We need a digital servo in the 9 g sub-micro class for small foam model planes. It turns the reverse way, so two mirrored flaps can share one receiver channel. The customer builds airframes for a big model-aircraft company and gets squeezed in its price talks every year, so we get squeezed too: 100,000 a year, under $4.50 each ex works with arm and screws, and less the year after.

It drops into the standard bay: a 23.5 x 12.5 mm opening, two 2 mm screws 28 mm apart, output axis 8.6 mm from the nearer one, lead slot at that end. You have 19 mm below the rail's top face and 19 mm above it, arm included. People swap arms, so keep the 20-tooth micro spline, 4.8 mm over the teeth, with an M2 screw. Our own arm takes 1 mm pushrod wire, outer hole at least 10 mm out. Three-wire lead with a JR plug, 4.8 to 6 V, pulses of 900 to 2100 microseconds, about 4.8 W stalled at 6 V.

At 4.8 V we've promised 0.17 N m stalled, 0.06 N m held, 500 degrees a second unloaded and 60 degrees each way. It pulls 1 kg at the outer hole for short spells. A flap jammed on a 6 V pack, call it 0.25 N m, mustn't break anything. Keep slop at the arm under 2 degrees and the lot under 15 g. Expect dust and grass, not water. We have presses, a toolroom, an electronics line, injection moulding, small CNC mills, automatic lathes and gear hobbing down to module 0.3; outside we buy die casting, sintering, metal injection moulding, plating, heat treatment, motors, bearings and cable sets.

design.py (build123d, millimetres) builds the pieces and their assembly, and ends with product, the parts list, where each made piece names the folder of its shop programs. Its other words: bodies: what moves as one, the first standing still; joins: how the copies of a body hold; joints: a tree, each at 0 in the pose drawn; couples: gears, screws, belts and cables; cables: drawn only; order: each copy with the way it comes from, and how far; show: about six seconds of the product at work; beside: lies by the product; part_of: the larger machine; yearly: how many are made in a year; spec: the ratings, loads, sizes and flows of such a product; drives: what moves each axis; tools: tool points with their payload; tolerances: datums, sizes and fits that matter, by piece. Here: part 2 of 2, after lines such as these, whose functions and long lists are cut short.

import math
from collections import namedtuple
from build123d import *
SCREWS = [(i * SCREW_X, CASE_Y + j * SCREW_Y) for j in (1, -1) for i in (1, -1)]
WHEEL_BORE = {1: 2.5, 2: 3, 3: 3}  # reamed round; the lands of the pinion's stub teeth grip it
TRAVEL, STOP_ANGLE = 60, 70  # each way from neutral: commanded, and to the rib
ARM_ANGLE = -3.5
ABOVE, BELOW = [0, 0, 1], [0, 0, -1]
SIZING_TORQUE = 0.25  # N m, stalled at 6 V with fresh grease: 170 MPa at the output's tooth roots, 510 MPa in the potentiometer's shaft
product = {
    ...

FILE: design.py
    "order": [
        {"put": ["Middle case-1"]},
        {"put": ["Potentiometer-1", "Potentiometer bush-1", "Potentiometer shaft-1"], "from": BELOW, "travel": 25},
        {"put": ["Potentiometer screw-1"], "from": BELOW, "travel": 13},
        {"group": "motor", "steps": [{"put": ["Motor-1", "Motor rotor-1"]}, {"put": ["Motor pinion-1"], "from": ABOVE, "travel": 5}]},
        {"put": ["@motor"], "from": BELOW, "travel": 20},
        {"put": ["Board-1"], "from": BELOW, "travel": 5},
        {"put": ["Gear pin-1"], "from": ABOVE, "travel": 12},
        *[step for n in WHEEL_BORE for step in (
            {"group": f"gear {n}", "steps": [{"put": [f"Wheel {n}-1"]}, {"put": [f"Pinion {n}-1"], "from": ABOVE, "travel": 5}]},
            {"put": [f"@gear {n}"], "from": ABOVE, "travel": 12})],
        {"group": "output", "steps": [
            {"put": ["Output gear-1"]},
            {"put": ["Bearing inner ring-1", "Bearing outer ring-1"], "from": ABOVE, "travel": 10}]},
        {"put": ["@output"], "from": ABOVE, "travel": 8},
        # The teeth and shafts are greased here; the grease is no piece
        {"put": ["Top case-1"], "from": ABOVE, "travel": 18},
        {"put": ["Bottom cover-1"], "from": BELOW, "travel": 5},
        {"put": [f"Case screw-{k + 1}" for k in range(len(SCREWS))], "from": BELOW, "travel": 23},
        {"put": ["Label-1"], "from": ABOVE, "travel": 10},
        {"put": ["Arm-1"], "from": ABOVE, "travel": 5},
        {"put": ["Plug housing-1", "Plug contact-1", "Plug contact-2", "Plug contact-3"], "from": ABOVE, "travel": 35},
        {"put": ["Mounting screw-2"], "from": ABOVE, "travel": 35},
        {"put": ["Mounting screw-1"], "from": ABOVE, "travel": 35},
        {"put": ["Arm screw-1"], "from": ABOVE, "travel": 35},
    ],
    "beside": ["Arm screw-1", "Mounting screw-1", "Mounting screw-2"],
    "show": [
        {"move": {"output": TRAVEL - ARM_ANGLE}, "seconds": 1.2},
        {"move": {"output": -TRAVEL - ARM_ANGLE}, "seconds": 2},
        {"move": {"output": TRAVEL / 2}, "seconds": 1.2},
        {"move": {"output": -TRAVEL / 2}, "seconds": 0.9},
        {"move": {"output": 0}, "seconds": 0.7},
    ],
    "spec": {"grams": 12.6, "volts": 6, "watts": 4.8, "loads": [{"joint": "output", "newton_metres": SIZING_TORQUE}]},
}
